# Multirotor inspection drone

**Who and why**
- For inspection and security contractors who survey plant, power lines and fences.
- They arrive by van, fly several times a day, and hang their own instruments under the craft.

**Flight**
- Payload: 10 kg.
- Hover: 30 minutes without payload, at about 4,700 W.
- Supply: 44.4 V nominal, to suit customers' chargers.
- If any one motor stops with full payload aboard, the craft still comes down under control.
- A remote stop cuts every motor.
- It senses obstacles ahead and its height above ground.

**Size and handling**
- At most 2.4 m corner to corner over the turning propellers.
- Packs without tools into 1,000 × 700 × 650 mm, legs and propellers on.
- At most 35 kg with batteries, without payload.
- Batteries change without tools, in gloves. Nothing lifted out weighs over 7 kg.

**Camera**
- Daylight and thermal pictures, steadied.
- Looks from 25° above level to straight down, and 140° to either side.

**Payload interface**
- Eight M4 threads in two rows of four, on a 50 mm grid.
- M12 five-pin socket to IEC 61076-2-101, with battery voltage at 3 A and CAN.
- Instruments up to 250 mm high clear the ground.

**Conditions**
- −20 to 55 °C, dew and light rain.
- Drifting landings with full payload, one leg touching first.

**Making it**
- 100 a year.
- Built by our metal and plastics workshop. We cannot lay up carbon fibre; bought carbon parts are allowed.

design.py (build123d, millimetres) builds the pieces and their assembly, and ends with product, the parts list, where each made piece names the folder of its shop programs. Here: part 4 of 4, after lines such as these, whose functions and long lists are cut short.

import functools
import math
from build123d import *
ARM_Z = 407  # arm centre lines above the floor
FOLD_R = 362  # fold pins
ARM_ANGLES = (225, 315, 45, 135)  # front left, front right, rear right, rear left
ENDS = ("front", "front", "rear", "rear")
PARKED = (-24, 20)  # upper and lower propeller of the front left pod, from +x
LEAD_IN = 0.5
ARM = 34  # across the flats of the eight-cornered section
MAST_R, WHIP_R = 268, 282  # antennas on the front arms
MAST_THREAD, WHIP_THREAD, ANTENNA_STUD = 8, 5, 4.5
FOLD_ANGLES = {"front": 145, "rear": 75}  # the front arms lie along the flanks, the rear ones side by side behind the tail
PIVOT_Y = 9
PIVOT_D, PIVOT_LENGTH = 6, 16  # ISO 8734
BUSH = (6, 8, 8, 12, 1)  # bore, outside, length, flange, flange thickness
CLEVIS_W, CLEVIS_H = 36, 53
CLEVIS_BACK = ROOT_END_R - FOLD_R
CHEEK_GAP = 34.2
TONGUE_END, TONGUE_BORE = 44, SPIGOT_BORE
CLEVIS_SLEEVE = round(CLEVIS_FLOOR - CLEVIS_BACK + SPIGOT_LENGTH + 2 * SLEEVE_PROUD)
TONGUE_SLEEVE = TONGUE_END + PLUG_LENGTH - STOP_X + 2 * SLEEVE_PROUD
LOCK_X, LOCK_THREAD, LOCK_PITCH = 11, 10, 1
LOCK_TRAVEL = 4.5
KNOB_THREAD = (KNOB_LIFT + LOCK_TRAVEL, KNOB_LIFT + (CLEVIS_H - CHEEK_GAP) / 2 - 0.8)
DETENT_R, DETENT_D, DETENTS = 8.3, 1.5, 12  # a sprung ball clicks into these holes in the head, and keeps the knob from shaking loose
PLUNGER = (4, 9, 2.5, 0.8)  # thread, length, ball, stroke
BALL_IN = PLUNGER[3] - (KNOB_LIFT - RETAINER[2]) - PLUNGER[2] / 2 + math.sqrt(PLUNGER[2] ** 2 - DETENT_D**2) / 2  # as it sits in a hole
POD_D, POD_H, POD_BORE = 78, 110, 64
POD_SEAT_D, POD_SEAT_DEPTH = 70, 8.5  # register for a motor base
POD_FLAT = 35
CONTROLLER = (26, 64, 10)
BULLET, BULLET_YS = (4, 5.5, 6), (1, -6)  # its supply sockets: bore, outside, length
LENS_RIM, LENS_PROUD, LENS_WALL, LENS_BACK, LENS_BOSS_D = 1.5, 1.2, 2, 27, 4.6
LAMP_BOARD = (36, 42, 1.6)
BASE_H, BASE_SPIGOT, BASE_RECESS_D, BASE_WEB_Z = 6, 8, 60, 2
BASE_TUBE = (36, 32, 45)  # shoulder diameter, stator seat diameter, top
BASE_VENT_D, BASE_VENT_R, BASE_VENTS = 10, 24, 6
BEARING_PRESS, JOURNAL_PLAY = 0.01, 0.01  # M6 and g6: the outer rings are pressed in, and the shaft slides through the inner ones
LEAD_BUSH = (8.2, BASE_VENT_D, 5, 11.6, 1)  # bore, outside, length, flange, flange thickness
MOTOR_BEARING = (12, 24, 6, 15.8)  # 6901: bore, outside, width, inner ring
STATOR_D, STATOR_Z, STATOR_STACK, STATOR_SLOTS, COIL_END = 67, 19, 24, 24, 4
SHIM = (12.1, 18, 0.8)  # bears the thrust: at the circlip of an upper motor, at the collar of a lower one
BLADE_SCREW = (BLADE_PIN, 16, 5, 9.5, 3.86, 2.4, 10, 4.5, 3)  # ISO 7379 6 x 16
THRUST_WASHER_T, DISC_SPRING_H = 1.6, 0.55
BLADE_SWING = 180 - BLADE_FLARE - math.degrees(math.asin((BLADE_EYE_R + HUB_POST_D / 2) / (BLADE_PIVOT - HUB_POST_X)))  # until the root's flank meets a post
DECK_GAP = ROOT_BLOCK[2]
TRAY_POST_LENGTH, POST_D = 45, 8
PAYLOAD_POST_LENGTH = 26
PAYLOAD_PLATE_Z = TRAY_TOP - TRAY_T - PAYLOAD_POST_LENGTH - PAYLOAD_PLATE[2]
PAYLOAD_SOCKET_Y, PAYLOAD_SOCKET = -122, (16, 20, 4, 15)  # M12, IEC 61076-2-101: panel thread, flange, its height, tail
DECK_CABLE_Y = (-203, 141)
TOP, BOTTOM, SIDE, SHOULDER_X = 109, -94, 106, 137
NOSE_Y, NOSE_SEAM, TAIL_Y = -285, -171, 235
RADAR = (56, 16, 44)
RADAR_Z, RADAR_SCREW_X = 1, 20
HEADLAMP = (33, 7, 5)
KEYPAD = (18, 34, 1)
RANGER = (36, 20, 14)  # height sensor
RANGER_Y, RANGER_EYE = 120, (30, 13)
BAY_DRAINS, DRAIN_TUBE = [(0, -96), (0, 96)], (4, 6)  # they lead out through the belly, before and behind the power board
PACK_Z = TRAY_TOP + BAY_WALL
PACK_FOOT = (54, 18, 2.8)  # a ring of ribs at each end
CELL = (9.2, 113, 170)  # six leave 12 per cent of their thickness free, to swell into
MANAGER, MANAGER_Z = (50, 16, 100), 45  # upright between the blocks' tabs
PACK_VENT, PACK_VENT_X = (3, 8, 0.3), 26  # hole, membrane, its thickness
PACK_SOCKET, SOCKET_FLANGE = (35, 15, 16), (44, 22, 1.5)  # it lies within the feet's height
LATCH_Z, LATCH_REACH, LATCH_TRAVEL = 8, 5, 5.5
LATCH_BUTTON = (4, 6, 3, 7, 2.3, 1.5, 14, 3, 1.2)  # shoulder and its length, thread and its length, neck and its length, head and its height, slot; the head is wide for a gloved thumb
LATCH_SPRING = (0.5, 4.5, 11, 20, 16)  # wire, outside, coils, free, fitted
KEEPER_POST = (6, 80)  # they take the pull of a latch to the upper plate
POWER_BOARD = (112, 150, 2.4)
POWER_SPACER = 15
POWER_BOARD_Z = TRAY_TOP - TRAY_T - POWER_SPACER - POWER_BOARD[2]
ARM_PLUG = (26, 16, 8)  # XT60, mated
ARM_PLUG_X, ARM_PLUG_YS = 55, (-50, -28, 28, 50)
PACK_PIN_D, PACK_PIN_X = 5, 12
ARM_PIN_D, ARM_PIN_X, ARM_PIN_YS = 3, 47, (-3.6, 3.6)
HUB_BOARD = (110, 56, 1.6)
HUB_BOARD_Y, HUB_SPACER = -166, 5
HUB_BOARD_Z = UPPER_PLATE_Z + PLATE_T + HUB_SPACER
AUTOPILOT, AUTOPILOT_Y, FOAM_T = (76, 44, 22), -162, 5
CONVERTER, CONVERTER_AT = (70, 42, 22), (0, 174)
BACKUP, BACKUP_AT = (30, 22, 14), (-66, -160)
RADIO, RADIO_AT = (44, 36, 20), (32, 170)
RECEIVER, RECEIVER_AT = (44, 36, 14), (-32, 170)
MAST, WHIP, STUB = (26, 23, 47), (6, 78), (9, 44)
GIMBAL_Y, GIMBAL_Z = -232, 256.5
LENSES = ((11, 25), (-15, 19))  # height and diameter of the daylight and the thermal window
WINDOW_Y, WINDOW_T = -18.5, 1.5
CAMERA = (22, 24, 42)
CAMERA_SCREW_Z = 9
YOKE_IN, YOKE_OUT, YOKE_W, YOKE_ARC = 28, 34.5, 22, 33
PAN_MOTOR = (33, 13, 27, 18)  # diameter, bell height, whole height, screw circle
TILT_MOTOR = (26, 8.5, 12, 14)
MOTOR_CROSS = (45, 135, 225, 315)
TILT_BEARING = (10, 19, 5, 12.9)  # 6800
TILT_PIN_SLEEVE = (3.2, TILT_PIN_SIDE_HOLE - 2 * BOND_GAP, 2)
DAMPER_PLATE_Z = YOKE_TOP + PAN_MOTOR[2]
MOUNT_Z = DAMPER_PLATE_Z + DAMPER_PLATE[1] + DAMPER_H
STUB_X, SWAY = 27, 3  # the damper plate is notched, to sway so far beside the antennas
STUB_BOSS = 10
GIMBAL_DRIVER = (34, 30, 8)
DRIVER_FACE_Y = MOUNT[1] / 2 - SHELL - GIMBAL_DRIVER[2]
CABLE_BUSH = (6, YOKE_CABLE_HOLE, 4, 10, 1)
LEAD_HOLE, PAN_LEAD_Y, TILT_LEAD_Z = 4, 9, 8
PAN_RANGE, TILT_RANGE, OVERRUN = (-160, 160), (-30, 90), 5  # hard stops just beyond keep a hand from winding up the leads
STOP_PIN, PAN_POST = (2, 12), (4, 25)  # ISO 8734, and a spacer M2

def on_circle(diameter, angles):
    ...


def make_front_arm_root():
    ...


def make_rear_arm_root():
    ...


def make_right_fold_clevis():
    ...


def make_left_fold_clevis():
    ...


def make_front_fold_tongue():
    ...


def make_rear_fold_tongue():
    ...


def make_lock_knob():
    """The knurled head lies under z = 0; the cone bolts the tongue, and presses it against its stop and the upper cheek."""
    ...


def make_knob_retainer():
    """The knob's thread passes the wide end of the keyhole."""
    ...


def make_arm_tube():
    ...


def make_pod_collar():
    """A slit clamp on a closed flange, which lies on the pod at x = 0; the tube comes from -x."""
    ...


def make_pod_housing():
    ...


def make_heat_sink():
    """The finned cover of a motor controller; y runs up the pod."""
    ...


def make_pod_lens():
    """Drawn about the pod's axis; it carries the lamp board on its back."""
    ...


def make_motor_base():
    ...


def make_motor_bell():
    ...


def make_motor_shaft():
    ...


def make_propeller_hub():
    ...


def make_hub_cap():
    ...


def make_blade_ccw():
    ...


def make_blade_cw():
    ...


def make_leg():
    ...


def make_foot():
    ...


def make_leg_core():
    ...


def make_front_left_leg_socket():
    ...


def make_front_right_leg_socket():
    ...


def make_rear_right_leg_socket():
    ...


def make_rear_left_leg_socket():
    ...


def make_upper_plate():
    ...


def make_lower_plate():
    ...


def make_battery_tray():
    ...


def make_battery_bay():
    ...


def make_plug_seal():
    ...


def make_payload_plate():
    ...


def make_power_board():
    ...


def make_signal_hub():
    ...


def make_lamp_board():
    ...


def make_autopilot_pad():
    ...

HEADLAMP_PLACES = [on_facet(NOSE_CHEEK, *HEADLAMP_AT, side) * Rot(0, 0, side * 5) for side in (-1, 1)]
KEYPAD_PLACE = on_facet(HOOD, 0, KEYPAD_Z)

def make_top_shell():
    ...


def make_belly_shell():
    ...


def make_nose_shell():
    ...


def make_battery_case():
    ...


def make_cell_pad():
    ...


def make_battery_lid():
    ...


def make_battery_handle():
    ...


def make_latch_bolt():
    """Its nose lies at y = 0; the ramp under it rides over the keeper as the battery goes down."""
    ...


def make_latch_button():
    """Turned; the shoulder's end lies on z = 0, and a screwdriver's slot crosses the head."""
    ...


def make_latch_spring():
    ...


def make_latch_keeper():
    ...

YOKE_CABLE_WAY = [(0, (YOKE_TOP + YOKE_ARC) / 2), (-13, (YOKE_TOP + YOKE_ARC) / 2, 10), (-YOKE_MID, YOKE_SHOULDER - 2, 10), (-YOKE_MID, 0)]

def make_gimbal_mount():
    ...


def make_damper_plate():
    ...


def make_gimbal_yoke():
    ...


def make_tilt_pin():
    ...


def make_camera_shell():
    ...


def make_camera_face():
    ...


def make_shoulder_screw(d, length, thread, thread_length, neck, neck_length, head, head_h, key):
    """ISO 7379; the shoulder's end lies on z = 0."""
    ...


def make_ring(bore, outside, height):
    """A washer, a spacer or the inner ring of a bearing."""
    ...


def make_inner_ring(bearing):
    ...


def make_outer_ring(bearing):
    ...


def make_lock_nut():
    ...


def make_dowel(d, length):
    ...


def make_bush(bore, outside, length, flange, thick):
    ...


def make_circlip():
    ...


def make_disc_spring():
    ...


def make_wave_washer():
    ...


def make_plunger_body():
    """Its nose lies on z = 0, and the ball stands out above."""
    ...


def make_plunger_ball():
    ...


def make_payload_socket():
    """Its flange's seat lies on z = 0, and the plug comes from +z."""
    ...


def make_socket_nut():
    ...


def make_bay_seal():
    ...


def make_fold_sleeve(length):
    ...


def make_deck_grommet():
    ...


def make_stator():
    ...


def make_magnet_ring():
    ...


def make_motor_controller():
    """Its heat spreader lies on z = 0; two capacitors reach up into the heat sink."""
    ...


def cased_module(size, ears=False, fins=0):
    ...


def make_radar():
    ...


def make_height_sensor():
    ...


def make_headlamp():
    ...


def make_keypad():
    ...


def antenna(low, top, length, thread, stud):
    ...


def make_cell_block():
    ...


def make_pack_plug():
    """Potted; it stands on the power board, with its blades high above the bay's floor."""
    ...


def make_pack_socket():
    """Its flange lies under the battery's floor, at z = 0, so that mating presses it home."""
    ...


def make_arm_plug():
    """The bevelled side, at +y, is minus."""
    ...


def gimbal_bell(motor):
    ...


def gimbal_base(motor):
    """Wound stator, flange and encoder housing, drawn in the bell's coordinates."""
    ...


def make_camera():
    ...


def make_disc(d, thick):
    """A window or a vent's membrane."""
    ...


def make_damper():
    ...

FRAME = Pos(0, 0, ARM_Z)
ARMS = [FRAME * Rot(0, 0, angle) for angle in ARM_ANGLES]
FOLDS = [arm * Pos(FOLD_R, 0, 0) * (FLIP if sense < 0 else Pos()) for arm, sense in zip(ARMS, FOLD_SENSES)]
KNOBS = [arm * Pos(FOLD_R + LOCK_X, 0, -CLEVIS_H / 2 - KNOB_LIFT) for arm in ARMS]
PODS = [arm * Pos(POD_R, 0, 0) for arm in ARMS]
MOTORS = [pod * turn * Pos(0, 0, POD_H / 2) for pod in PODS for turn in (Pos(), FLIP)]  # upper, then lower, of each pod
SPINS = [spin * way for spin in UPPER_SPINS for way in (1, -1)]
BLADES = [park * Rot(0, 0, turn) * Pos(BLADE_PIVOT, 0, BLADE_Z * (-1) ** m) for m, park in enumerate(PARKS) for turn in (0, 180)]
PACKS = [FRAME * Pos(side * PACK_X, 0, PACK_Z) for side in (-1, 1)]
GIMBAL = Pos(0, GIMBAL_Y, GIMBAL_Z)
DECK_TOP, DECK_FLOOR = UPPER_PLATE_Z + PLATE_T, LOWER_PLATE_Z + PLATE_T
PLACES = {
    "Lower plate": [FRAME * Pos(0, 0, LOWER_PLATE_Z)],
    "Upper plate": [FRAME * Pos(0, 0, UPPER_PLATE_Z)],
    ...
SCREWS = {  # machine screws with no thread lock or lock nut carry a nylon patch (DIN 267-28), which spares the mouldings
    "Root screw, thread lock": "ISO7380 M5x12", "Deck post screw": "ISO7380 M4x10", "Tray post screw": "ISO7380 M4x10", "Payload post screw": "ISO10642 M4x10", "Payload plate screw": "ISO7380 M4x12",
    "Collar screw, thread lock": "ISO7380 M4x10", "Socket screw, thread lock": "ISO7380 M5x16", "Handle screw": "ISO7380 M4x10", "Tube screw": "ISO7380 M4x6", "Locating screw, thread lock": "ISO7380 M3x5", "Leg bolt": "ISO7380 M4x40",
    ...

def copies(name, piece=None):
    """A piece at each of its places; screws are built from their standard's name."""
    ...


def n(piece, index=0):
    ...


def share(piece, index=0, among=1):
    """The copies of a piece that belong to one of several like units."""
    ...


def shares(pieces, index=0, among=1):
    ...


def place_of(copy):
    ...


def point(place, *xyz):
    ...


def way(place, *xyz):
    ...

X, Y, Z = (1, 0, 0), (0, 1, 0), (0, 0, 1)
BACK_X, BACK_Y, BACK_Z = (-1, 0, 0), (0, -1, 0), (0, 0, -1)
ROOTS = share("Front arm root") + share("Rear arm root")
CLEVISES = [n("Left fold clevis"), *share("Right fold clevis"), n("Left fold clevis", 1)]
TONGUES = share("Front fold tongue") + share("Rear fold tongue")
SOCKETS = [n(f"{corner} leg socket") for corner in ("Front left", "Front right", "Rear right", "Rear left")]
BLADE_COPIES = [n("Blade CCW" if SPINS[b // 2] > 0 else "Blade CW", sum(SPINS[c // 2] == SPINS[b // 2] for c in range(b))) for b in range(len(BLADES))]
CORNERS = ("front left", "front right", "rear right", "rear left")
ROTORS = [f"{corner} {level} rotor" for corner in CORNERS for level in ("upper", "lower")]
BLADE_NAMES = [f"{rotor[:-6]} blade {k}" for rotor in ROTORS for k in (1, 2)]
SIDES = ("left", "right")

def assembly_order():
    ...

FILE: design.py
def mechanism():
    """Bodies, joints, stops and drives."""
    bodies, joints, stops, drives, followers = {"frame": [n("Lower plate")]}, [], [], [], []

    def joint(name, kind, on, moves, at, axis, **more):
        joints.append({"name": name, "type": kind, "on": on, "moves": moves, "at": at, "axis": list(axis), **more})

    for k, corner in enumerate(CORNERS):
        arm, lock, detent, fold = (f"{corner} {part}" for part in ("arm", "lock", "detent", "fold"))
        knob, ball, folded, backed_off = n("Lock knob", k), n("Detent ball", k), FOLD_ANGLES[ENDS[k]], 360 * LOCK_TRAVEL / LOCK_PITCH
        bodies[arm] = [TONGUES[k], *shares(["Fold bush", "Tongue sleeve", "Arm tube", "Tube screw", "Pod collar", "Collar screw, thread lock", "Locating screw, thread lock", "Pinch screw, thread lock", "Pod housing", "Pod lens",
                                            "Lamp board", "Lamp screw", "Heat sink", "Heat sink screw", "Motor controller", "Motor base", "Phase lead bush", "Motor screw, thread lock", "Stator", "Motor bearing outer ring"], k, 4)]
        bodies[lock], bodies[detent] = [knob], [ball]
        tight = -360 // DETENTS  # one click on from where the cone touches, it has pressed the tongue against the upper cheek
        stowed = {lock: backed_off}  # and each propeller across its arm, with its blades laid along it; a second seat locks the folded arm
        for m in (2 * k, 2 * k + 1):
            stowed[ROTORS[m]] = SPINS[m] * (ARM_ANGLES[k] + 90 - PARKED[m % 2] * (-1) ** k) % 360
            stowed |= {BLADE_NAMES[2 * m]: 90, BLADE_NAMES[2 * m + 1]: -90}
        joint(lock, "screw", "frame", lock, point(KNOBS[k]), BACK_Z, pitch=LOCK_PITCH, range=[tight, backed_off], holds_by=[ball, knob])
        joint(detent, "slide", "frame", detent, point(place_of(ball)), Z, range=[-round(BALL_IN, 2), round(PLUNGER[3] - BALL_IN, 2)])
        joint(fold, "hinge", "frame", arm, point(FOLDS[k], 0, PIVOT_Y, 0), way(FOLDS[k], *Z), range=[0, folded], after=stowed, holds_by=[knob, TONGUES[k]])
        followers.append({"joint": detent, "between": [ball, knob], "toward": -1})
        stops += [{"joint": lock, "at": tight, "between": [knob, TONGUES[k]]}, {"joint": lock, "at": backed_off, "between": [knob, n("Knob retainer", k)]}]
        stops += [{"joint": fold, "at": at, "between": [TONGUES[k], CLEVISES[k]]} for at in (0, folded)]
    for m, rotor in enumerate(ROTORS):
        bodies[rotor] = shares(["Motor bell", "Motor shaft", "Magnet ring", "Motor bearing inner ring", "Bearing shim", "Wave washer", "Circlip", "Propeller hub", "Hub cap", "Hub screw, thread lock", "Shaft screw, thread lock",
                                "Blade screw, thread lock", "Thrust washer", "Disc spring"], m, 8)
        joint(rotor, "hinge", f"{CORNERS[m // 2]} arm", rotor, point(MOTORS[m]), (0, 0, SPINS[m]))
        drives.append({"joint": rotor, "by": [n("Stator", m), n("Magnet ring", m)], "rated": 3, "peak": 7, "speed": 4400 * 6, "brake": False})
    for b, name in enumerate(BLADE_NAMES):
        swing = round(BLADE_SWING, 1)
        bodies[name] = [BLADE_COPIES[b]]
        joint(name, "hinge", ROTORS[b // 2], name, point(BLADES[b]), Z, range=[-swing, swing], holds_by=[n("Disc spring", b), BLADE_COPIES[b]])
        stops += [{"joint": name, "at": at, "between": [BLADE_COPIES[b], n("Propeller hub", b // 2)]} for at in (-swing, swing)]
    for b, side in enumerate(SIDES):
        pack, latch = f"{side} battery", f"{side} latch"
        bodies[pack] = shares(["Battery case", "Cell block", "Cell pad", "Battery manager", "Battery socket", "Battery vent", "Battery lid", "Battery handle", "Handle screw", "Latch spring"], b, 2)
        bodies[latch] = [n("Latch bolt", b), n("Latch button", b)]
        joint(pack, "slide", "frame", pack, point(PACKS[b]), Z, range=[0, 200], comes_out=True, after={latch: LATCH_TRAVEL}, holds_by=[n("Latch bolt", b), n("Latch keeper", b)])
        joint(latch, "slide", pack, latch, point(place_of(n("Latch bolt", b))), Y, range=[0, LATCH_TRAVEL])
        stops += [{"joint": pack, "at": 0, "between": [n("Battery case", b), n("Battery bay")]}]
        stops += [{"joint": latch, "at": at, "between": [n("Latch button", b), n("Battery lid", b)]} for at in (0, LATCH_TRAVEL)]
    bodies["yoke"] = shares(["Pan motor bell", "Gimbal yoke", "Yoke screw", "Tilt motor bell", "Tilt pin", "Tilt pin sleeve", "Tilt bearing inner ring", "Gimbal stop pin"])
    bodies["camera"] = shares(["Camera shell", "Camera face", "Camera", "Camera screw", "Daylight window", "Thermal window", "Tilt motor base", "Tilt base screw", "Tilt bearing outer ring"])
    joint("gimbal pan", "hinge", "frame", "yoke", point(GIMBAL), Z, range=list(PAN_RANGE))
    joint("gimbal tilt", "hinge", "yoke", "camera", point(GIMBAL), X, range=list(TILT_RANGE))
    drives += [{"joint": "gimbal pan", "by": [n("Pan motor base"), n("Pan motor bell")], "rated": 0.06, "peak": 0.12, "speed": 90, "brake": False},
               {"joint": "gimbal tilt", "by": [n("Tilt motor bell"), n("Tilt motor base")], "rated": 0.02, "peak": 0.05, "speed": 90, "brake": False}]
    return {"bodies": bodies, "joints": joints, "stops": stops, "followers": followers, "drives": drives}


def fast_joins():
    def pairs(first, second, how):
        """Each copy of first with the copy of second that carries it."""
        many = len(PLACES[first]) // len(PLACES[second])
        return [[n(first, k), n(second, k // many), how] for k in range(len(PLACES[first]))]

    joins = []
    for k, (root, clevis, tongue, socket) in enumerate(zip(ROOTS, CLEVISES, TONGUES, SOCKETS)):
        joins += [[clevis, root, "glue"], [n("Clevis sleeve", k), clevis, "glue"], [n("Arm tube", k), tongue, "glue"], [n("Tongue sleeve", k), tongue, "glue"], [n("Leg core", k), socket, "glue"]]
        joins += [[pin, clevis, "press"] for pin in share("Fold pin", k, 4)] + [[bush, tongue, "press"] for bush in share("Fold bush", k, 4)]
    joins += [[grommet, n(("Lower plate", "Upper plate")[k // 2]), "snap"] for k, grommet in enumerate(share("Deck grommet"))]
    for first, second, how in (
        ("Pod collar", "Arm tube", "clamp"), ("Bay seal", "Battery bay", "glue"), ("Drain tube", "Battery bay", "glue"), ("Plug seal", "Battery plug", "glue"), ("Cell pad", "Cell block", "glue"),
        ("Pod lens", "Pod housing", "glue"), ("Motor controller", "Heat sink", "glue"), ("Stator", "Motor base", "glue"), ("Magnet ring", "Motor bell", "glue"), ("Motor shaft", "Motor bell", "press"),
        ("Motor bearing outer ring", "Motor base", "press"), ("Circlip", "Motor shaft", "snap"), ("Foot", "Leg", "glue"),
        ("Battery lid", "Battery case", "glue"), ("Cell block", "Battery case", "glue"), ("Battery socket", "Battery case", "glue"), ("Battery vent", "Battery case", "glue"), ("Battery plug", "Power board", "solder"), ("Controller plug", "Power board", "solder"),
        ("Autopilot pad", "Lower plate", "glue"), ("Flight controller", "Autopilot pad", "glue"), ("Headlamp", "Nose shell", "glue"), ("Power key", "Nose shell", "glue"), ("Height sensor", "Belly shell", "glue"),
        ("Gimbal driver", "Gimbal mount", "glue"), ("Gimbal damper", "Gimbal mount", "snap"), ("Gimbal damper", "Damper plate", "snap"), ("Tilt pin", "Gimbal yoke", "press"),
        ("Tilt bearing outer ring", "Camera shell", "glue"), ("Tilt bearing inner ring", "Tilt pin", "press"), ("Camera face", "Camera shell", "glue"), ("Daylight window", "Camera face", "glue"), ("Thermal window", "Camera face", "glue"),
        ("Cell block", "Battery manager", "glue"), ("Phase lead bush", "Motor base", "press"), ("Gimbal cable bush", "Damper plate", "press"),
        ("Tilt pin sleeve", "Tilt pin", "glue"), ("Gimbal stop pin", "Gimbal yoke", "glue"),
    ):
        joins += pairs(first, second, how)
    return joins



HUB_SOCKETS = {  # upright sockets on the signal hub, from its middle
    "front left": (-41, 19), "rear left": (-29, 19), "receiver": (-17, 19), "supply": (-3, 19), "packs": (17, 19), "rear right": (29, 19), "front right": (41, 19),
    "left lamp": (-42, -17), "radar": (-33, -17), "key": (-24, -17), "autopilot": (-11, -17), "motors": (8, -17), "gimbal": (23, -17), "right lamp": (40, -17), "radio": (46, 4),
}
POWER_SOCKETS = {"converter": (12, 62), "height sensor": (-12, 69.5), "hub": (50.5, -65), "backup": (-49.5, -65), "payload": (14, -66)}
LAMP_PADS = ((10, -12), (10, -7))
RED, BLACK_WIRE, GREY_WIRE = "red rubber", "black rubber", "grey rubber"
SUPPLY_LEAD, PHASE_LEAD = 4.4, 3.6  # 12 AWG in silicone and 10 AWG in thin PTFE, both for 200 C
POWER_LANES, POWER_LEVELS, SIGNAL_LEVEL, COAX_LEVEL = (81.7, 86.2), (1, -3.5), 4.6, 8  # beside the battery bay, and in the arms' bores
SIGNAL_LANE, INNER_LANE, BAY_LANE = 84, 77, 74
SLACK = [(88, 0), *((104 + 32 * k, 10 * (-1) ** k) for k in range(7)), (312, 0)]  # from the fold, and aside: the leads snake in the tube


def cable(d, finish, corners, body="frame"):
    """A cable through corners, each rounded to over three diameters. A body's name among the corners carries those that follow."""
    owners, points = [], []
    for corner in corners:
        if isinstance(corner, str):
            body = corner
        else:
            owners.append(body)
            points.append(Vector(corner))
    legs = [(b - a).normalized() for a, b in zip(points, points[1:])]
    through = [(owners[0], points[0], legs[0])]
    for owner, corner, before, after in zip(owners[1:], points[1:], legs, legs[1:]):
        setback = 3.1 * d * math.tan(math.radians(before.get_angle(after)) / 2)
        through += [(owner, corner - before * setback, before), (owner, corner + after * setback, after)] if setback > 0.2 else [(owner, corner, after)]
    through.append((owners[-1], points[-1], legs[-1]))
    return {"d": d, "finish": finish, "through": [[owner, [round(v, 2) for v in at], [round(v, 4) for v in along]] for owner, at, along in through]}


def within(place, *corners):
    return [corner if isinstance(corner, str) else point(place, *corner) for corner in corners]


def from_hub(socket, level, offset=0):
    x, y = HUB_SOCKETS[socket]
    return [(x + offset, y + HUB_BOARD_Y, HUB_BOARD_Z + HUB_BOARD[2] + 4), (x + offset, y + HUB_BOARD_Y, level)]


def arm_wiring(k):
    """Power, signals and phases of one arm. A fold draws up to 23 mm of their slack out of the tube; their bullet plugs pass its sleeves."""
    corner, arm, pod = CORNERS[k], f"{CORNERS[k]} arm", PODS[k]
    sx, sy = (math.copysign(1, v) for v in point(pod)[:2])
    inner_face, plug_z = POD_FLAT - CONTROLLER[2], POWER_BOARD_Z + POWER_BOARD[2] + ARM_PLUG[2] / 2

    def along_arm(lane, t, z, end):
        bend = (sx * lane, sy * (lane + sx * sy * t * math.sqrt(2)), z)
        slack = [(FOLD_R + x, t + aside, z) for x, aside in SLACK]
        return within(FRAME, bend) + within(ARMS[k], (FOLD_R + CLEVIS_BACK, t, z), arm, (FOLD_R + TONGUE_END, t, z), *slack) + within(pod, (end[0], t, end[2]), end)

    cables = []
    for lane, plug_y, side in zip(POWER_LANES, ARM_PLUG_YS[2:], (sx * sy, -sx * sy)):
        for pole, z in zip(ARM_PIN_YS, POWER_LEVELS):
            y, minus = sy * (plug_y + pole), sx * sy * pole > 0  # the pole at the plug's bevel
            rise = within(FRAME, (sx * (ARM_PLUG_X + ARM_PLUG[0] / 2), y, plug_z), (sx * lane, y, plug_z), (sx * lane, y, z))
            run = along_arm(lane, side * (POWER_LANES[1] - POWER_LANES[0]) / 2, z, (0, side * (inner_face - BULLET[2]), BULLET_YS[minus]))
            cables.append(cable(SUPPLY_LEAD, BLACK_WIRE if minus else RED, rise + run))
    level = 46 if sy < 0 else 52
    start = from_hub(corner, level)
    lane = [(sx * SIGNAL_LANE, start[0][1], level), (sx * SIGNAL_LANE, sy * 50, level), (sx * SIGNAL_LANE, sy * 50, SIGNAL_LEVEL)]
    cables.append(cable(4, GREY_WIRE, within(FRAME, *start, *lane) + along_arm(SIGNAL_LANE, 0, SIGNAL_LEVEL, (-7, inner_face, 9))))
    cables.append(cable(4, GREY_WIRE, within(pod, (0, inner_face, 15), (0, -inner_face, 15)), arm))
    for (y, z), finish in zip(LAMP_PADS, (RED, BLACK_WIRE)):
        cables.append(cable(1.3, finish, within(pod, (8, inner_face, z), (8, y, z), (LENS_BACK - LAMP_BOARD[2], y, z)), arm))
    for motor in MOTORS[2 * k:2 * k + 2]:
        for (x, y), spread, finish in zip(on_circle(1.16 * PHASE_LEAD, (150, 270, 30)), (-5, 0, 5), (RED, "yellow rubber", BLACK_WIRE)):
            lead = [(spread, inner_face + 2, (CONTROLLER[1] - POD_H) / 2), (x, BASE_VENT_R + y, -2), (x, BASE_VENT_R + y, STATOR_Z - COIL_END)]
            cables.append(cable(PHASE_LEAD, finish, within(motor, *lead), arm))
    return cables


def antenna_wiring():
    cables, slot_y = [], DECK_CABLE_Y[1]
    for arm, sx in zip(ARMS, (-1, 1)):
        for radius, up, (x, y), size in ((MAST_R, 1, RECEIVER_AT, RECEIVER), (WHIP_R, -1, RADIO_AT, RADIO)):
            z, socket_x, cross_y = up * COAX_LEVEL, x / 2 + 3 * sx, slot_y - 1.5 * up
            run = [(sx * BAY_LANE, -BAY_LANE, z), (sx * BAY_LANE, cross_y, z), (socket_x, cross_y, z), (socket_x, cross_y, DECK_TOP + 7), (socket_x, y - size[1] / 2, DECK_TOP + 7)]
            cables.append(cable(1.6, BLACK_WIRE, within(arm, (radius, 0, up * (ARM / 2 - ANTENNA_STUD)), (radius, 0, z)) + within(FRAME, *run)))
    return cables


def fuselage_wiring():
    slot_y, board_z, converter_y = DECK_CABLE_Y[1], POWER_BOARD_Z + POWER_BOARD[2] + 2.5, CONVERTER_AT[1] - CONVERTER[1] / 2
    runs = []
    for pole, finish in ((-1, RED), (1, BLACK_WIRE)):
        x, y = POWER_SOCKETS["converter"][0] + 2.5 * pole, POWER_SOCKETS["converter"][1]
        runs.append((2, finish, [(x, y, board_z), (x, y + 22, board_z), (x, y + 40, -73), (x, slot_y - 4, -73), (x, slot_y - 4, -13), (x, converter_y, -13)]))
        level, start = 66 + 2 * pole, from_hub("supply", 66 + 2 * pole, 2.5 * pole)
        runs.append((2, finish, [*start, (-INNER_LANE, start[0][1], level), (-INNER_LANE, slot_y + 5, level), (2.5 * pole, slot_y + 5, level), (2.5 * pole, slot_y + 5, -2), (2.5 * pole, converter_y, -2)]))
        (x, y), level = POWER_SOCKETS["backup"], DECK_FLOOR + 5 - pole
        runs.append((1.3, finish, [(x, y + pole, board_z), (-BAY_LANE, y + pole, board_z), (-BAY_LANE, y + pole, level), (-BAY_LANE, BACKUP_AT[1] + BACKUP[1] / 2, level)]))
        runs.append((1.3, finish, [(BACKUP_AT[0] + BACKUP[0] / 2, BACKUP_AT[1] + pole, -7), (-AUTOPILOT[0] / 2, BACKUP_AT[1] + pole, -7)]))
    (x, y), cups = POWER_SOCKETS["payload"], BOTTOM + PAYLOAD_SOCKET[3] + 2
    runs.append((3, GREY_WIRE, [(x, y, board_z), (x, y - 20, board_z), (x, PAYLOAD_SOCKET_Y, cups), (3.5, PAYLOAD_SOCKET_Y, cups)]))
    x, y = POWER_SOCKETS["height sensor"]
    runs.append((2.5, GREY_WIRE, [(x, y, board_z), (x, RANGER_Y - RANGER[1] / 2, board_z)]))
    (x, y), start = POWER_SOCKETS["hub"], from_hub("packs", 64)
    runs.append((3, GREY_WIRE, [*start, (INNER_LANE, start[0][1], 64), (INNER_LANE, y, 64), (INNER_LANE, y, board_z), (x, y, board_z)]))
    for socket, (x, y), size, sx in (("radio", RADIO_AT, RADIO, 1), ("receiver", RECEIVER_AT, RECEIVER, -1)):
        start, socket_x = from_hub(socket, 58), x + sx * 12
        runs.append((3, GREY_WIRE, [*start, (sx * SIGNAL_LANE, start[0][1], 58), (sx * SIGNAL_LANE, slot_y - 3, 58), (socket_x, slot_y - 3, 58), (socket_x, slot_y - 3, DECK_TOP + 7), (socket_x, y - size[1] / 2, DECK_TOP + 7)]))
    for socket in ("autopilot", "motors"):
        x = HUB_SOCKETS[socket][0]
        runs.append((3, GREY_WIRE, [*from_hub(socket, 42), (x, DECK_CABLE_Y[0], 42), (x, DECK_CABLE_Y[0], 0), (x, AUTOPILOT_Y - AUTOPILOT[1] / 2, 0)]))
    runs.append((3, GREY_WIRE, [*from_hub("radar", 42), (0, -235, 42), (0, -235, RADAR_Z), (0, NOSE_Y + RADAR[1], RADAR_Z)]))
    for pole, finish in ((-1, RED), (0, GREY_WIRE), (1, BLACK_WIRE)):
        x = 10 + 2 * pole
        runs.append((1.6, finish, [*from_hub("gimbal", 42, 1.7 * pole), (x, GIMBAL_Y, 42), (x, GIMBAL_Y, -34), (x, GIMBAL_Y + DRIVER_FACE_Y, -34)]))
    runs.append((2, GREY_WIRE, [*from_hub("key", 48), *within(KEYPAD_PLACE, (0, 0, -18), (0, 0, -KEYPAD[2] - LEAD_IN))]))
    for socket, lamp in zip(("left lamp", "right lamp"), HEADLAMP_PLACES):
        for pole, finish in ((-1, RED), (1, BLACK_WIRE)):
            level = 38 + pole
            start = from_hub(socket, level, pole)
            runs.append((1.3, finish, [*start, (start[0][0], -222, level), *within(lamp, (pole, 0, -24), (pole, 0, -HEADLAMP[2]))]))
    return [cable(d, finish, within(FRAME, *corners)) for d, finish, corners in runs]


def gimbal_wiring():
    z = MOUNT_Z + 14
    runs = []
    for side in (-1, 1):
        lane, high = 0.65 * side, z + 8 - side
        runs += [
            [(0, DRIVER_FACE_Y, high), (0, lane, high), (0, lane, MOUNT_Z), "yoke", *[(x, lane, height) for x, height, *_ in YOKE_CABLE_WAY], "camera", (-CAMERA[0] / 2, lane, 0)],
            [(lane, DRIVER_FACE_Y, z), (lane, PAN_LEAD_Y, z), (lane, PAN_LEAD_Y, DAMPER_PLATE_Z)],
            ["camera", (CAMERA[0] / 2, lane, TILT_LEAD_Z), (YOKE_IN - TILT_MOTOR[2], lane, TILT_LEAD_Z)],
            [(side * 14, DRIVER_FACE_Y, z + 8), (side * 14, 0, z + 8), (side * STUB_X, 0, z + 8), (side * STUB_X, 0, MOUNT_Z + STUB_BOSS)],
        ]
    return [cable(1.2, BLACK_WIRE, within(GIMBAL, *corners)) for corners in runs]


def battery_wiring(pack, body):
    """The blocks' tabs face the manager. Each has two copper straps and a ribbon with its seven cell taps, its thermistor and its heater."""
    top, socket = MANAGER_Z + MANAGER[2], PACK_FOOT[2] + PACK_SOCKET[2]
    runs = [(d, finish, [(x, 0, MANAGER_Z), (x, 0, socket)]) for x, d, finish in ((-PACK_PIN_X, 8.5, RED), (PACK_PIN_X, 8.5, BLACK_WIRE), (0, 3, GREY_WIRE))]
    for end in (-1, 1):
        for cell, d, finish in ((2.5, 2, RED), (-1.5, 2, BLACK_WIRE), (0.5, 1.2, GREY_WIRE)):
            x = end * cell * CELL[0]
            runs.append((d, finish, [(x, end * MANAGER[1] / 2, top + 15), (x, 0, top + 15), (x, 0, top)]))
    return [cable(d, finish, within(pack, *corners), body) for d, finish, corners in runs]


def wiring():
    return [*(c for k in range(len(ARMS)) for c in arm_wiring(k)), *antenna_wiring(), *fuselage_wiring(), *gimbal_wiring(),
            *(c for pack, side in zip(PACKS, SIDES) for c in battery_wiring(pack, f"{side} battery"))]


if __name__ == "__main__":
    assembly = Compound(children=[
        *copies("Lower plate", make_lower_plate()),  # Lower plate
        *copies("Upper plate", make_upper_plate()),  # Upper plate
        *copies("Front arm root", make_front_arm_root()),  # Front arm root
        *copies("Rear arm root", make_rear_arm_root()),  # Rear arm root
        *copies("Root screw, thread lock"),  # Root screw, thread lock
        *copies("Deck post", make_ring(4, POST_D, DECK_GAP)),  # Deck post
        *copies("Tray post", make_ring(4, POST_D, TRAY_POST_LENGTH)),  # Tray post
        *copies("Payload post", make_ring(4, POST_D, PAYLOAD_POST_LENGTH)),  # Payload post
        *copies("Deck post screw"),  # Deck post screw
        *copies("Tray post screw"),  # Tray post screw
        *copies("Payload post screw"),  # Payload post screw
        *copies("Payload plate", make_payload_plate()),  # Payload plate
        *copies("Payload plate screw"),  # Payload plate screw
        *copies("Payload socket", make_payload_socket()),  # Payload socket
        *copies("Payload socket nut", make_socket_nut()),  # Payload socket nut
        *copies("Deck grommet", make_deck_grommet()),  # Deck grommet
        *copies("Battery tray", make_battery_tray()),  # Battery tray
        *copies("Battery bay", make_battery_bay()),  # Battery bay
        *copies("Bay seal", make_bay_seal()),  # Bay seal
        *copies("Drain tube", make_ring(*DRAIN_TUBE, PACK_Z - BOTTOM)),  # Drain tube
        *copies("Bay screw"),  # Bay screw
        *copies("Power board", make_power_board()),  # Power board
        *copies("Power board spacer", make_ring(3.2, 6, POWER_SPACER)),  # Power board spacer
        *copies("Power board screw"),  # Power board screw
        *copies("Battery plug", make_pack_plug()),  # Battery plug
        *copies("Plug seal", make_plug_seal()),  # Plug seal
        *copies("Controller plug", make_arm_plug()),  # Controller plug
        *copies("Signal hub", make_signal_hub()),  # Signal hub
        *copies("Signal hub spacer", make_ring(3.2, 6, HUB_SPACER)),  # Signal hub spacer
        *copies("Signal hub screw"),  # Signal hub screw
        *copies("Autopilot pad", make_autopilot_pad()),  # Autopilot pad
        *copies("Flight controller", cased_module(AUTOPILOT)),  # Flight controller
        *copies("Converter", cased_module(CONVERTER, ears=True, fins=10)),  # Converter
        *copies("Backup converter", cased_module(BACKUP, ears=True)),  # Backup converter
        *copies("Link radio", cased_module(RADIO, ears=True, fins=6)),  # Link radio
        *copies("Positioning receiver", cased_module(RECEIVER, ears=True)),  # Positioning receiver
        *copies("Module screw"),  # Module screw
        *copies("Top shell", make_top_shell()),  # Top shell
        *copies("Belly shell", make_belly_shell()),  # Belly shell
        *copies("Nose shell", make_nose_shell()),  # Nose shell
        *copies("Shell screw"),  # Shell screw
        *copies("Nose screw"),  # Nose screw
        *copies("Obstacle radar", make_radar()),  # Obstacle radar
        *copies("Radar screw"),  # Radar screw
        *copies("Headlamp", make_headlamp()),  # Headlamp
        *copies("Power key", make_keypad()),  # Power key
        *copies("Height sensor", make_height_sensor()),  # Height sensor
        *copies("Latch keeper", make_latch_keeper()),  # Latch keeper
        *copies("Keeper screw"),  # Keeper screw
        *copies("Keeper post", make_ring(3, *KEEPER_POST)),  # Keeper post
        *copies("Keeper post screw"),  # Keeper post screw
        *copies("Positioning antenna", antenna(*MAST, MAST_THREAD, ANTENNA_STUD)),  # Positioning antenna
        *copies("Link antenna", antenna(WHIP[0], *WHIP, WHIP_THREAD, ANTENNA_STUD)),  # Link antenna
        *copies("Left fold clevis", make_left_fold_clevis()),  # Left fold clevis
        *copies("Right fold clevis", make_right_fold_clevis()),  # Right fold clevis
        *copies("Front fold tongue", make_front_fold_tongue()),  # Front fold tongue
        *copies("Rear fold tongue", make_rear_fold_tongue()),  # Rear fold tongue
        *copies("Clevis screw"),  # Clevis screw
        *copies("Fold pin", make_dowel(PIVOT_D, PIVOT_LENGTH)),  # Fold pin
        *copies("Fold bush", make_bush(*BUSH)),  # Fold bush
        *copies("Clevis sleeve", make_fold_sleeve(CLEVIS_SLEEVE)),  # Clevis sleeve
        *copies("Tongue sleeve", make_fold_sleeve(TONGUE_SLEEVE)),  # Tongue sleeve
        *copies("Lock knob", make_lock_knob()),  # Lock knob
        *copies("Knob retainer", make_knob_retainer()),  # Knob retainer
        *copies("Retainer screw, thread lock"),  # Retainer screw, thread lock
        *copies("Detent plunger, thread lock", make_plunger_body()),  # Detent plunger, thread lock
        *copies("Detent ball", make_plunger_ball()),  # Detent ball
        *copies("Arm tube", make_arm_tube()),  # Arm tube
        *copies("Tube screw"),  # Tube screw
        *copies("Pod collar", make_pod_collar()),  # Pod collar
        *copies("Collar screw, thread lock"),  # Collar screw, thread lock
        *copies("Locating screw, thread lock"),  # Locating screw, thread lock
        *copies("Pinch screw, thread lock"),  # Pinch screw, thread lock
        *copies("Pod housing", make_pod_housing()),  # Pod housing
        *copies("Pod lens", make_pod_lens()),  # Pod lens
        *copies("Lamp board", make_lamp_board()),  # Lamp board
        *copies("Lamp screw"),  # Lamp screw
        *copies("Heat sink", make_heat_sink()),  # Heat sink
        *copies("Motor controller", make_motor_controller()),  # Motor controller
        *copies("Heat sink screw"),  # Heat sink screw
        *copies("Motor base", make_motor_base()),  # Motor base
        *copies("Phase lead bush", make_bush(*LEAD_BUSH)),  # Phase lead bush
        *copies("Motor screw, thread lock"),  # Motor screw, thread lock
        *copies("Stator", make_stator()),  # Stator
        *copies("Motor bearing outer ring", make_outer_ring(MOTOR_BEARING)),  # Motor bearing outer ring
        *copies("Motor bearing inner ring", make_inner_ring(MOTOR_BEARING)),  # Motor bearing inner ring
        *copies("Motor shaft", make_motor_shaft()),  # Motor shaft
        *copies("Motor bell", make_motor_bell()),  # Motor bell
        *copies("Magnet ring", make_magnet_ring()),  # Magnet ring
        *copies("Bearing shim", make_ring(*SHIM)),  # Bearing shim
        *copies("Wave washer", make_wave_washer()),  # Wave washer
        *copies("Circlip", make_circlip()),  # Circlip
        *copies("Propeller hub", make_propeller_hub()),  # Propeller hub
        *copies("Hub cap", make_hub_cap()),  # Hub cap
        *copies("Hub screw, thread lock"),  # Hub screw, thread lock
        *copies("Shaft screw, thread lock"),  # Shaft screw, thread lock
        *copies("Blade screw, thread lock", make_shoulder_screw(*BLADE_SCREW)),  # Blade screw, thread lock
        *copies("Disc spring", make_disc_spring()),  # Disc spring
        *copies("Thrust washer", make_ring(6.4, 12, THRUST_WASHER_T)),  # Thrust washer
        *copies("Blade CCW", make_blade_ccw()),  # Blade CCW
        *copies("Blade CW", make_blade_cw()),  # Blade CW
        *copies("Front left leg socket", make_front_left_leg_socket()),  # Front left leg socket
        *copies("Front right leg socket", make_front_right_leg_socket()),  # Front right leg socket
        *copies("Rear right leg socket", make_rear_right_leg_socket()),  # Rear right leg socket
        *copies("Rear left leg socket", make_rear_left_leg_socket()),  # Rear left leg socket
        *copies("Socket screw, thread lock"),  # Socket screw, thread lock
        *copies("Leg core", make_leg_core()),  # Leg core
        *copies("Leg", make_leg()),  # Leg
        *copies("Foot", make_foot()),  # Foot
        *copies("Leg bolt"),  # Leg bolt
        *copies("Leg nut", make_lock_nut()),  # Leg nut

        *copies("Battery case", make_battery_case()),  # Battery case
        *copies("Cell block", make_cell_block()),  # Cell block
        *copies("Cell pad", make_cell_pad()),  # Cell pad
        *copies("Battery manager", cased_module(MANAGER)),  # Battery manager
        *copies("Battery socket", make_pack_socket()),  # Battery socket
        *copies("Battery vent", make_disc(*PACK_VENT[1:])),  # Battery vent
        *copies("Battery lid", make_battery_lid()),  # Battery lid
        *copies("Battery handle", make_battery_handle()),  # Battery handle
        *copies("Handle screw"),  # Handle screw
        *copies("Latch bolt", make_latch_bolt()),  # Latch bolt
        *copies("Latch button", make_latch_button()),  # Latch button
        *copies("Latch spring", make_latch_spring()),  # Latch spring
        *copies("Gimbal mount", make_gimbal_mount()),  # Gimbal mount
        *copies("Mount screw"),  # Mount screw
        *copies("Video antenna", antenna(STUB[0], *STUB, WHIP_THREAD, STUB_BOSS)),  # Video antenna
        *copies("Gimbal driver", cased_module(GIMBAL_DRIVER)),  # Gimbal driver
        *copies("Gimbal damper", make_damper()),  # Gimbal damper
        *copies("Damper plate", make_damper_plate()),  # Damper plate
        *copies("Gimbal cable bush", make_bush(*CABLE_BUSH)),  # Gimbal cable bush
        *copies("Pan motor base", gimbal_base(PAN_MOTOR)),  # Pan motor base
        *copies("Pan motor bell", gimbal_bell(PAN_MOTOR)),  # Pan motor bell
        *copies("Pan base screw"),  # Pan base screw
        *copies("Gimbal yoke", make_gimbal_yoke()),  # Gimbal yoke
        *copies("Camera shell", make_camera_shell()),  # Camera shell
        *copies("Camera face", make_camera_face()),  # Camera face
        *copies("Camera", make_camera()),  # Camera
        *copies("Yoke screw"),  # Yoke screw
        *copies("Tilt motor base", gimbal_base(TILT_MOTOR)),  # Tilt motor base
        *copies("Tilt motor bell", gimbal_bell(TILT_MOTOR)),  # Tilt motor bell
        *copies("Tilt base screw"),  # Tilt base screw
        *copies("Tilt pin", make_tilt_pin()),  # Tilt pin
        *copies("Tilt pin sleeve", make_ring(*TILT_PIN_SLEEVE)),  # Tilt pin sleeve
        *copies("Gimbal stop pin", make_dowel(*STOP_PIN)),  # Gimbal stop pin
        *copies("Pan stop post", make_ring(2, *PAN_POST)),  # Pan stop post
        *copies("Pan stop screw"),  # Pan stop screw
        *copies("Tilt bearing outer ring", make_outer_ring(TILT_BEARING)),  # Tilt bearing outer ring
        *copies("Tilt bearing inner ring", make_inner_ring(TILT_BEARING)),  # Tilt bearing inner ring
        *copies("Camera screw"),  # Camera screw
        *copies("Daylight window", make_disc(LENSES[0][1], WINDOW_T)),  # Daylight window
        *copies("Thermal window", make_disc(LENSES[1][1], WINDOW_T)),  # Thermal window
    ])

    BLACK, BRIGHT, PAINT, DYED = "black anodised", "silver anodised", "#232427 paint", "black plastic"
    AL, AL_STRONG = "aluminium 6061-T6", "aluminium 7075-T6"

    def made(name, material, finish, **more):
        return {name: {"folder": name.lower().replace(" ", "_"), "material": material, "finish": finish, **more}}

    def bought(name, sold_as, material, finish, grams, **more):
        return {name: {"bought": sold_as, "material": material, "finish": finish, "grams": grams, **more}}

    def threads(d, pitch, *spans, male=False):
        return [{"male": male, "d": d, "pitch": pitch, "from": list(a), "to": list(b)} for a, b in spans]

    def motor_threads(motor, z0, z1):
        return threads(2, 0.4, *[((x, y, z0), (x, y, z1)) for x, y in on_circle(motor[3], MOTOR_CROSS)])

    def post(name, length):
        return bought(name, f"aluminium round spacer M4 x {length}, threaded, outside 8", "aluminium", BLACK, round(0.108 * length, 1), threads=threads(4, 0.7, ((0, 0, 0), (0, 0, length))))

    MOTOR_KIT = "frameless brushless outrunner motor 6724, 24 slots, 28 poles, 110 KV, 50 V 80 A"
    PLUNGER_UNIT = "ball plunger M4 x 9, slotted, steel, spring 4 to 9 N"
    LOCK_NUT = threads(LOCK_THREAD, LOCK_PITCH, ((LOCK_X, 0, -CHEEK_GAP / 2), (LOCK_X, 0, -CLEVIS_H / 2)))
    PAN_UNIT = "hollow-shaft brushless gimbal motor 2810 with bearings and magnetic encoder, 12 V, 0.06 N m"
    TILT_UNIT = "brushless gimbal motor 2206 with bearings and magnetic encoder, 12 V, 0.02 N m"

    product = {
        "name": "Coaxial eight-rotor inspection drone",
        "yearly": 100,
        "pieces": {
            **made("Lower plate", AL, BLACK), **made("Upper plate", AL, BLACK), **made("Battery tray", AL, BLACK), **made("Payload plate", AL, BLACK),
            **made("Front arm root", AL_STRONG, BLACK), **made("Rear arm root", AL_STRONG, BLACK), **made("Front fold tongue", AL_STRONG, BLACK), **made("Rear fold tongue", AL_STRONG, BLACK), **made("Arm tube", AL, BLACK),
            **made("Left fold clevis", AL_STRONG, "grey anodised", threads=LOCK_NUT), **made("Right fold clevis", AL_STRONG, "grey anodised", threads=LOCK_NUT),
            **made("Lock knob", "stainless steel 420", "stainless steel", threads=threads(LOCK_THREAD, LOCK_PITCH, [(0, 0, z) for z in KNOB_THREAD], male=True)),
            **made("Knob retainer", "stainless steel 304", "stainless steel"),
            **made("Pod collar", AL, BLACK), **made("Pod housing", AL, BLACK), **made("Heat sink", AL, BLACK), **made("Pod lens", "PC", "#2c8a2c plastic"),
            **made("Motor base", AL, BRIGHT), **made("Motor bell", AL, BLACK), **made("Motor shaft", "stainless steel 420", "stainless steel"),
            **made("Propeller hub", AL_STRONG, BRIGHT), **made("Hub cap", AL_STRONG, BRIGHT),
            **made("Front left leg socket", "PA12", PAINT), **made("Front right leg socket", "PA12", PAINT), **made("Rear right leg socket", "PA12", PAINT), **made("Rear left leg socket", "PA12", PAINT),
            **made("Leg core", AL, "plain aluminium"), **made("Leg", "PA6-GF30", DYED), **made("Foot", "rubber EPDM", "#9a9c9e rubber"),
            **made("Top shell", "PC-ABS", PAINT), **made("Belly shell", "PC-ABS", PAINT), **made("Nose shell", "PA12", PAINT),
            **made("Battery bay", "PC-ABS V0", DYED), **made("Plug seal", "foam", "dark grey foam"), **made("Cell pad", "foam", "dark grey foam"),
            **made("Battery case", "PC-ABS V0", DYED), **made("Battery lid", "PC-ABS V0", DYED), **made("Battery handle", AL, BLACK),
            **made("Latch bolt", "acetal (POM)", DYED), **made("Latch keeper", AL, "grey anodised"), **made("Latch spring", "stainless steel 304", "stainless steel"),
            **made("Gimbal mount", "PA12", DYED), **made("Damper plate", AL, BLACK), **made("Gimbal yoke", AL, BLACK), **made("Tilt pin", "stainless steel 303", "stainless steel"),
            **made("Camera shell", "PA12", "#3a3b3e paint"), **made("Camera face", "PA12", "#3a3b3e paint"), **made("Autopilot pad", "foam", "dark grey foam"),
            **made("Power board", "FR4", "green"), **made("Signal hub", "FR4", "green"), **made("Lamp board", "FR4", "white"),
            **{name: {"bought": standard, "finish": "stainless steel" if name == "Keeper screw" else "blackened steel"} for name, standard in SCREWS.items()},
            "Leg nut": {"bought": "ISO10511 M4", "finish": "blackened steel"},
            **bought("Fold pin", "hardened dowel pin 6 m6 x 16, steel, ISO 8734", "hardened steel, 60 HRC", "ground steel", 3.55),
            **bought("Gimbal stop pin", "hardened dowel pin 2 m6 x 12, steel, ISO 8734", "hardened steel, 60 HRC", "ground steel", 0.3),
            **bought("Detent plunger, thread lock", PLUNGER_UNIT, "mild steel", "blackened steel", 0.67, threads=threads(PLUNGER[0], 0.7, ((0, 0, 0), (0, 0, -PLUNGER[1])), male=True)),
            **bought("Detent ball", PLUNGER_UNIT, "hardened steel", "bright steel", 0.064),
            **{name: piece for hand in ("CCW", "CW") for name, piece in bought(
                f"Blade {hand}", f"folding propeller blade 29 x 9.8 inch, {hand}, carbon and epoxy with a steel bush, sold in balanced pairs for 5000 rpm", "carbon fibre laminate", DYED, 55).items()},
            "Motor bearing outer ring": {"bought": "BEARING 6901"}, "Motor bearing inner ring": {"bought": "BEARING 6901"},
            "Tilt bearing outer ring": {"bought": "BEARING 6800"}, "Tilt bearing inner ring": {"bought": "BEARING 6800"},
            **post("Deck post", DECK_GAP), **post("Tray post", TRAY_POST_LENGTH), **post("Payload post", PAYLOAD_POST_LENGTH),
            **bought("Keeper post", "aluminium round spacer M3 x 80, threaded, outside 6", "aluminium", BLACK, 4.7, threads=threads(3, 0.5, ((0, 0, 0), (0, 0, KEEPER_POST[1])))),
            **bought("Pan stop post", "aluminium round spacer M2 x 25, threaded, outside 4", "aluminium", BLACK, 0.65, threads=threads(2, 0.4, ((0, 0, 0), (0, 0, PAN_POST[1])))),
            **bought("Power board spacer", "aluminium round spacer M3 x 15, plain, outside 6", "aluminium", "plain aluminium", 0.8),
            **bought("Signal hub spacer", "aluminium round spacer M3 x 5, plain, outside 6", "aluminium", "plain aluminium", 0.3),
            **bought("Fold bush", "flanged composite bush 6 x 8 x 8, flange 12", "mild steel strip with sintered bronze and PTFE lining", "tin-plated steel", 1.79),
            **bought("Thrust washer", "ptfe washer M6, 6.4 x 12 x 1.6", "PTFE", "white plastic", 0.28),
            **bought("Bearing shim", "shim ring 12 x 18 x 0.8, steel, DIN 988", "steel", "bright steel", 0.88),
            **bought("Wave washer", "wave spring washer 12 x 18 x 0.2, for a 12 mm shaft, free height 1.6, 25 N at 0.8", "spring steel", "blackened spring steel", 0.22, flexible=True),
            **bought("Drain tube", "ABS tube 6 x 1, cut to length", "ABS", DYED, 0.5),
            **bought("Bay seal", "self-adhesive closed-cell EPDM foam tape 3 x 3", "EPDM foam", "dark grey foam", 1.1),
            **bought("Clevis sleeve", f"nylon cable sleeve for a 17 mm hole, {CLEVIS_SLEEVE} long", "PA6", DYED, 3.7), **bought("Tongue sleeve", "nylon cable sleeve for a 17 mm hole, 79 long", "PA6", DYED, 6.3),
            **bought("Deck grommet", "oval rubber grommet for a 50 x 14 slot in 3 mm sheet, EPDM", "rubber EPDM", "black rubber", 1.2),
            **bought("Battery vent", "self-adhesive pressure relief membrane on a polyester carrier, 8 across", "PET", "white plastic", 0.02),
            **bought("Disc spring", "disc spring DIN 2093 C 12.5, 6.2 x 12.5 x 0.35, free height 0.8, 135 N at 0.55", "stainless spring steel", "stainless steel", 0.25, flexible=True),
            **bought("Phase lead bush", "nylon cable bush (grommet) for a 10 mm hole", "PA6", DYED, 0.2), **bought("Gimbal cable bush", "nylon cable bush (grommet) for an 8 mm hole", "PA6", DYED, 0.1),
            **bought("Tilt pin sleeve", "nylon cable sleeve (grommet) for a 4 mm hole", "PA6", DYED, 0.01),
            **bought("Circlip", "shaft circlip DIN 471 12 x 1, groove 11.5 x 1.1", "spring steel", "blackened spring steel", 0.5, flexible=True),
            **bought("Blade screw, thread lock", "shoulder screw 6 x 16, M5, ISO 7379, 12.9, zinc flake ISO 10683", "alloy steel 12.9", "zinc flake steel", 7.3, threads=threads(5, 0.8, ((0, 0, -BLADE_SCREW[5]), (0, 0, -BLADE_SCREW[3])), male=True)),
            **made("Latch button", "stainless steel 420", "stainless steel", threads=threads(3, 0.5, ((0, 0, -LATCH_BUTTON[5]), (0, 0, -LATCH_BUTTON[3])), male=True)),
            **bought("Stator", MOTOR_KIT, "copper on silicon steel", "copper", 360), **bought("Magnet ring", MOTOR_KIT, "neodymium magnets in a steel ring", "nickel", 130),
            **bought("Motor controller", "potted field-oriented motor controller (ESC) 12S 80 A, PWM and arming inputs, 4 mm bullet sockets, 12 V lamp output", "epoxy", "#1c3a28 plastic", 45),
            **bought("Cell block", "lithium polymer battery block, 6 pouch cells, 22.2 V 30 Ah, with cell taps, thermistor and heater foil", "lithium polymer cells", "#b9bcc2 plastic", 2600),
            **bought("Battery manager", "battery management and protection module 12S 200 A with cell balancing, preheating, fuse, precharge and switch", "aluminium", "#2a4a7a plastic", 110),
            **bought("Battery plug", "sealed blind-mate blade power connector 200 A with data pins, board plug with polarising keyway", "nylon and plated copper", DYED, 34),
            **bought("Battery socket", "sealed blind-mate blade power connector 200 A with data pins, socket with floating contacts and polarising key", "nylon and plated copper", DYED, 18),
            **bought("Payload socket", "circular connector M12 A, 5 pins, panel socket with nut, 60 V 4 A, IP67", "nickel-plated brass and nylon", "nickel", 21,
                     threads=threads(PAYLOAD_SOCKET[0], 1.5, ((0, 0, 0), (0, 0, -PAYLOAD_SOCKET[3])), male=True)),
            **bought("Payload socket nut", "panel nut M16 x 1.5, brass", "brass", "nickel", 2.8, threads=threads(PAYLOAD_SOCKET[0], 1.5, ((0, 0, 0), (0, 0, 3)))),
            **bought("Controller plug", "XT60 connector pair, right angle, 60 A", "nylon and plated brass", "yellow plastic", 8),
            **bought("Flight controller", "flight controller with three inertial units, barometer and compass, two power inputs, 5 V 4 W", "aluminium", "grey anodised", 110),
            **bought("Converter", "sealed DC-DC converter, 18 to 60 V in, 12 V 8 A out", "aluminium", BRIGHT, 120),
            **bought("Backup converter", "sealed DC-DC converter, 18 to 60 V in, 5 V 3 A out", "aluminium", BRIGHT, 20),
            **bought("Link radio", "control and video link radio, 12 V 8 W", "aluminium", BLACK, 60), **bought("Positioning receiver", "dual-antenna RTK positioning receiver, 5 V 1 W", "aluminium", BLACK, 35),
            **bought("Obstacle radar", "obstacle radar sensor 77 GHz, 12 V 2 W", "PBT", "#0e0e10 plastic", 60, threads=threads(3, 0.5, *[((x, RADAR[1], 0), (x, RADAR[1] - 6, 0)) for x in (-RADAR_SCREW_X, RADAR_SCREW_X)])),
            **bought("Height sensor", "laser height sensor, 5 V 0.4 W", "PC", DYED, 11), **bought("Headlamp", "sealed white LED lamp, 12 V 1 W", "PC", "white plastic", 2),
            **bought("Power key", "membrane push switch with charge lamps, self-adhesive", "PET", "#1a1a1c plastic", 1),
            **bought("Positioning antenna", "helical GNSS antenna 26 x 47, M8 stud", "ASA", DYED, 22, threads=threads(MAST_THREAD, 1.25, ((0, 0, 0), (0, 0, -ANTENNA_STUD)), male=True)),
            **bought("Link antenna", "whip antenna 6 x 78, M5 stud", "TPU", DYED, 6, threads=threads(WHIP_THREAD, 0.8, ((0, 0, 0), (0, 0, -ANTENNA_STUD)), male=True)),
            **bought("Video antenna", "stub antenna 9 x 44, M5 stud", "TPU", DYED, 6, threads=threads(WHIP_THREAD, -0.8, ((0, 0, 0), (0, 0, -STUB_BOSS)), male=True)),
            **bought("Gimbal driver", "two-axis gimbal controller with video transmitter, 12 V 3 W", "aluminium", "grey anodised", 18),
            **bought("Gimbal damper", "silicone ball damper 13 x 15 for 6 mm holes", "silicone", "black rubber", 1.5),
            **bought("Pan motor base", PAN_UNIT, "aluminium and copper", "grey anodised", 40, threads=motor_threads(PAN_MOTOR, PAN_MOTOR[2], PAN_MOTOR[2] - 4)),
            **bought("Pan motor bell", PAN_UNIT, "aluminium and steel", "grey anodised", 22, threads=motor_threads(PAN_MOTOR, 0, 3)),
            **bought("Tilt motor base", TILT_UNIT, "aluminium and copper", BLACK, 15, threads=motor_threads(TILT_MOTOR, TILT_MOTOR[2], TILT_MOTOR[2] - 4)),
            **bought("Tilt motor bell", TILT_UNIT, "aluminium and steel", BLACK, 11, threads=motor_threads(TILT_MOTOR, 0, 3)),
            **bought("Camera", "daylight and thermal camera module with inertial sensor, 12 V 2 W", "aluminium", "#101014 plastic", 55,
                     threads=threads(2, 0.4, *[((0, CAMERA[1] / 2, z * CAMERA_SCREW_Z), (0, CAMERA[1] / 2 - 4, z * CAMERA_SCREW_Z)) for z in (-1, 1)])),
            **bought("Daylight window", "coated glass window 25 x 1.5", "glass", "clear", 1.8), **bought("Thermal window", "germanium window 19 x 1.5", "glass", "#15151c plastic", 2.3),
        },
        **mechanism(),
        "joins": fast_joins(),
        "springs": [{"copy": n("Latch spring", b), "from": [f"{side} latch", point(place_of(n("Latch spring", b)))], "to": [f"{side} battery", point(place_of(n("Latch spring", b)), 0, 0, LATCH_SPRING[4])]}
                    for b, side in enumerate(SIDES)],
        # 44.4 V, 105 A in flight, and 200 A at most from each battery: cells, manager (fuse, precharge, main switch), blade plug, power board.
        #   The manager reads and balances all twelve cells, and warms them to 15 C before it lets a cold battery fly.
        #   Eight XT60 pairs, each behind an 80 A fuse, feed the motor controllers through 12 AWG; three phase leads of 10 AWG run from each to its stator.
        #   A controller gives 80 A to the phases and is set to draw 60 A at most (4400 rpm); the flight controller holds their sum to 400 A.
        #   Each pod's lamp board takes 12 V, 0.1 A from the controller beside it. The payload socket has 44.4 V behind a 3 A fuse, and CAN.
        # 12 V, 8 A from the converter (fused 5 A at its inlet and again on the hub) to the signal hub: link radio, radar, gimbal driver, headlamps (switched by the hub).
        #   The gimbal driver feeds the pan motor and its encoder, and, through the hollow pan shaft and tilt pin, the camera with the tilt motor and encoder.
        # 5 V, 2 A from the hub's step-down: flight controller, positioning receiver, height sensor. Each outlet but the flight controller's has a resettable fuse.
        # 5 V, 3 A from the backup converter (fused 1 A on the power board) to the flight controller's second input, and to nothing else.
        # One lead to each arm carries two PWM throttles and the arming line; the remote stop drops that line and cuts all eight drives.
        #   CAN, at 250 kbit/s, joins only batteries, sensors, gimbal and payload.
        # The power key works the managers' main switches through hub and power board. Coaxial leads join the six antennas to their radios.
        "cables": wiring(),
        "order": assembly_order(),
        "tools": [{"on": n("Payload plate"), "at": [0, 0, ARM_Z + PAYLOAD_PLATE_Z], "payload_kg": 10}],
        "balances": True,
        "tolerances": {
            "Motor base": {"general": "ISO 2768-mK", "datums": [[(POD_D + POD_SEAT_D) / 4, 0, 0], [POD_SEAT_D / 2 - 0.03, 0, -2]],
                           "features": [{"at": [0, 0, z], "d": MOTOR_BEARING[1] - BEARING_PRESS, "size": "JS6", "position": 0.03, "ra": 0.8} for z in (BASE_WEB_Z + 3, BASE_TUBE[2] - 3)]},
        },
        "show": [{"move": {**dict.fromkeys(ROTORS, 1080), "gimbal tilt": 60}, "seconds": 2, "steady": True},
                 {"move": {**dict.fromkeys(ROTORS, 2160), "gimbal pan": 80, "gimbal tilt": 20}, "seconds": 2, "steady": True},
                 {"move": {**dict.fromkeys(ROTORS, 3240), "gimbal pan": -80, "gimbal tilt": 0}, "seconds": 2, "steady": True}],
        "spec": {"grams": 28000, "volts": 44.4, "watts": 4700, "run_hours": 0.5, "use": "aircraft, outdoor", "celsius": [-20, 55],
                 "loads": [{"on": n("Pod housing", k), "newtons": 225, "way": list(Z), "at": point(PODS[k])} for k in (0, 2)]},  # a pair of rotors at full speed
    }
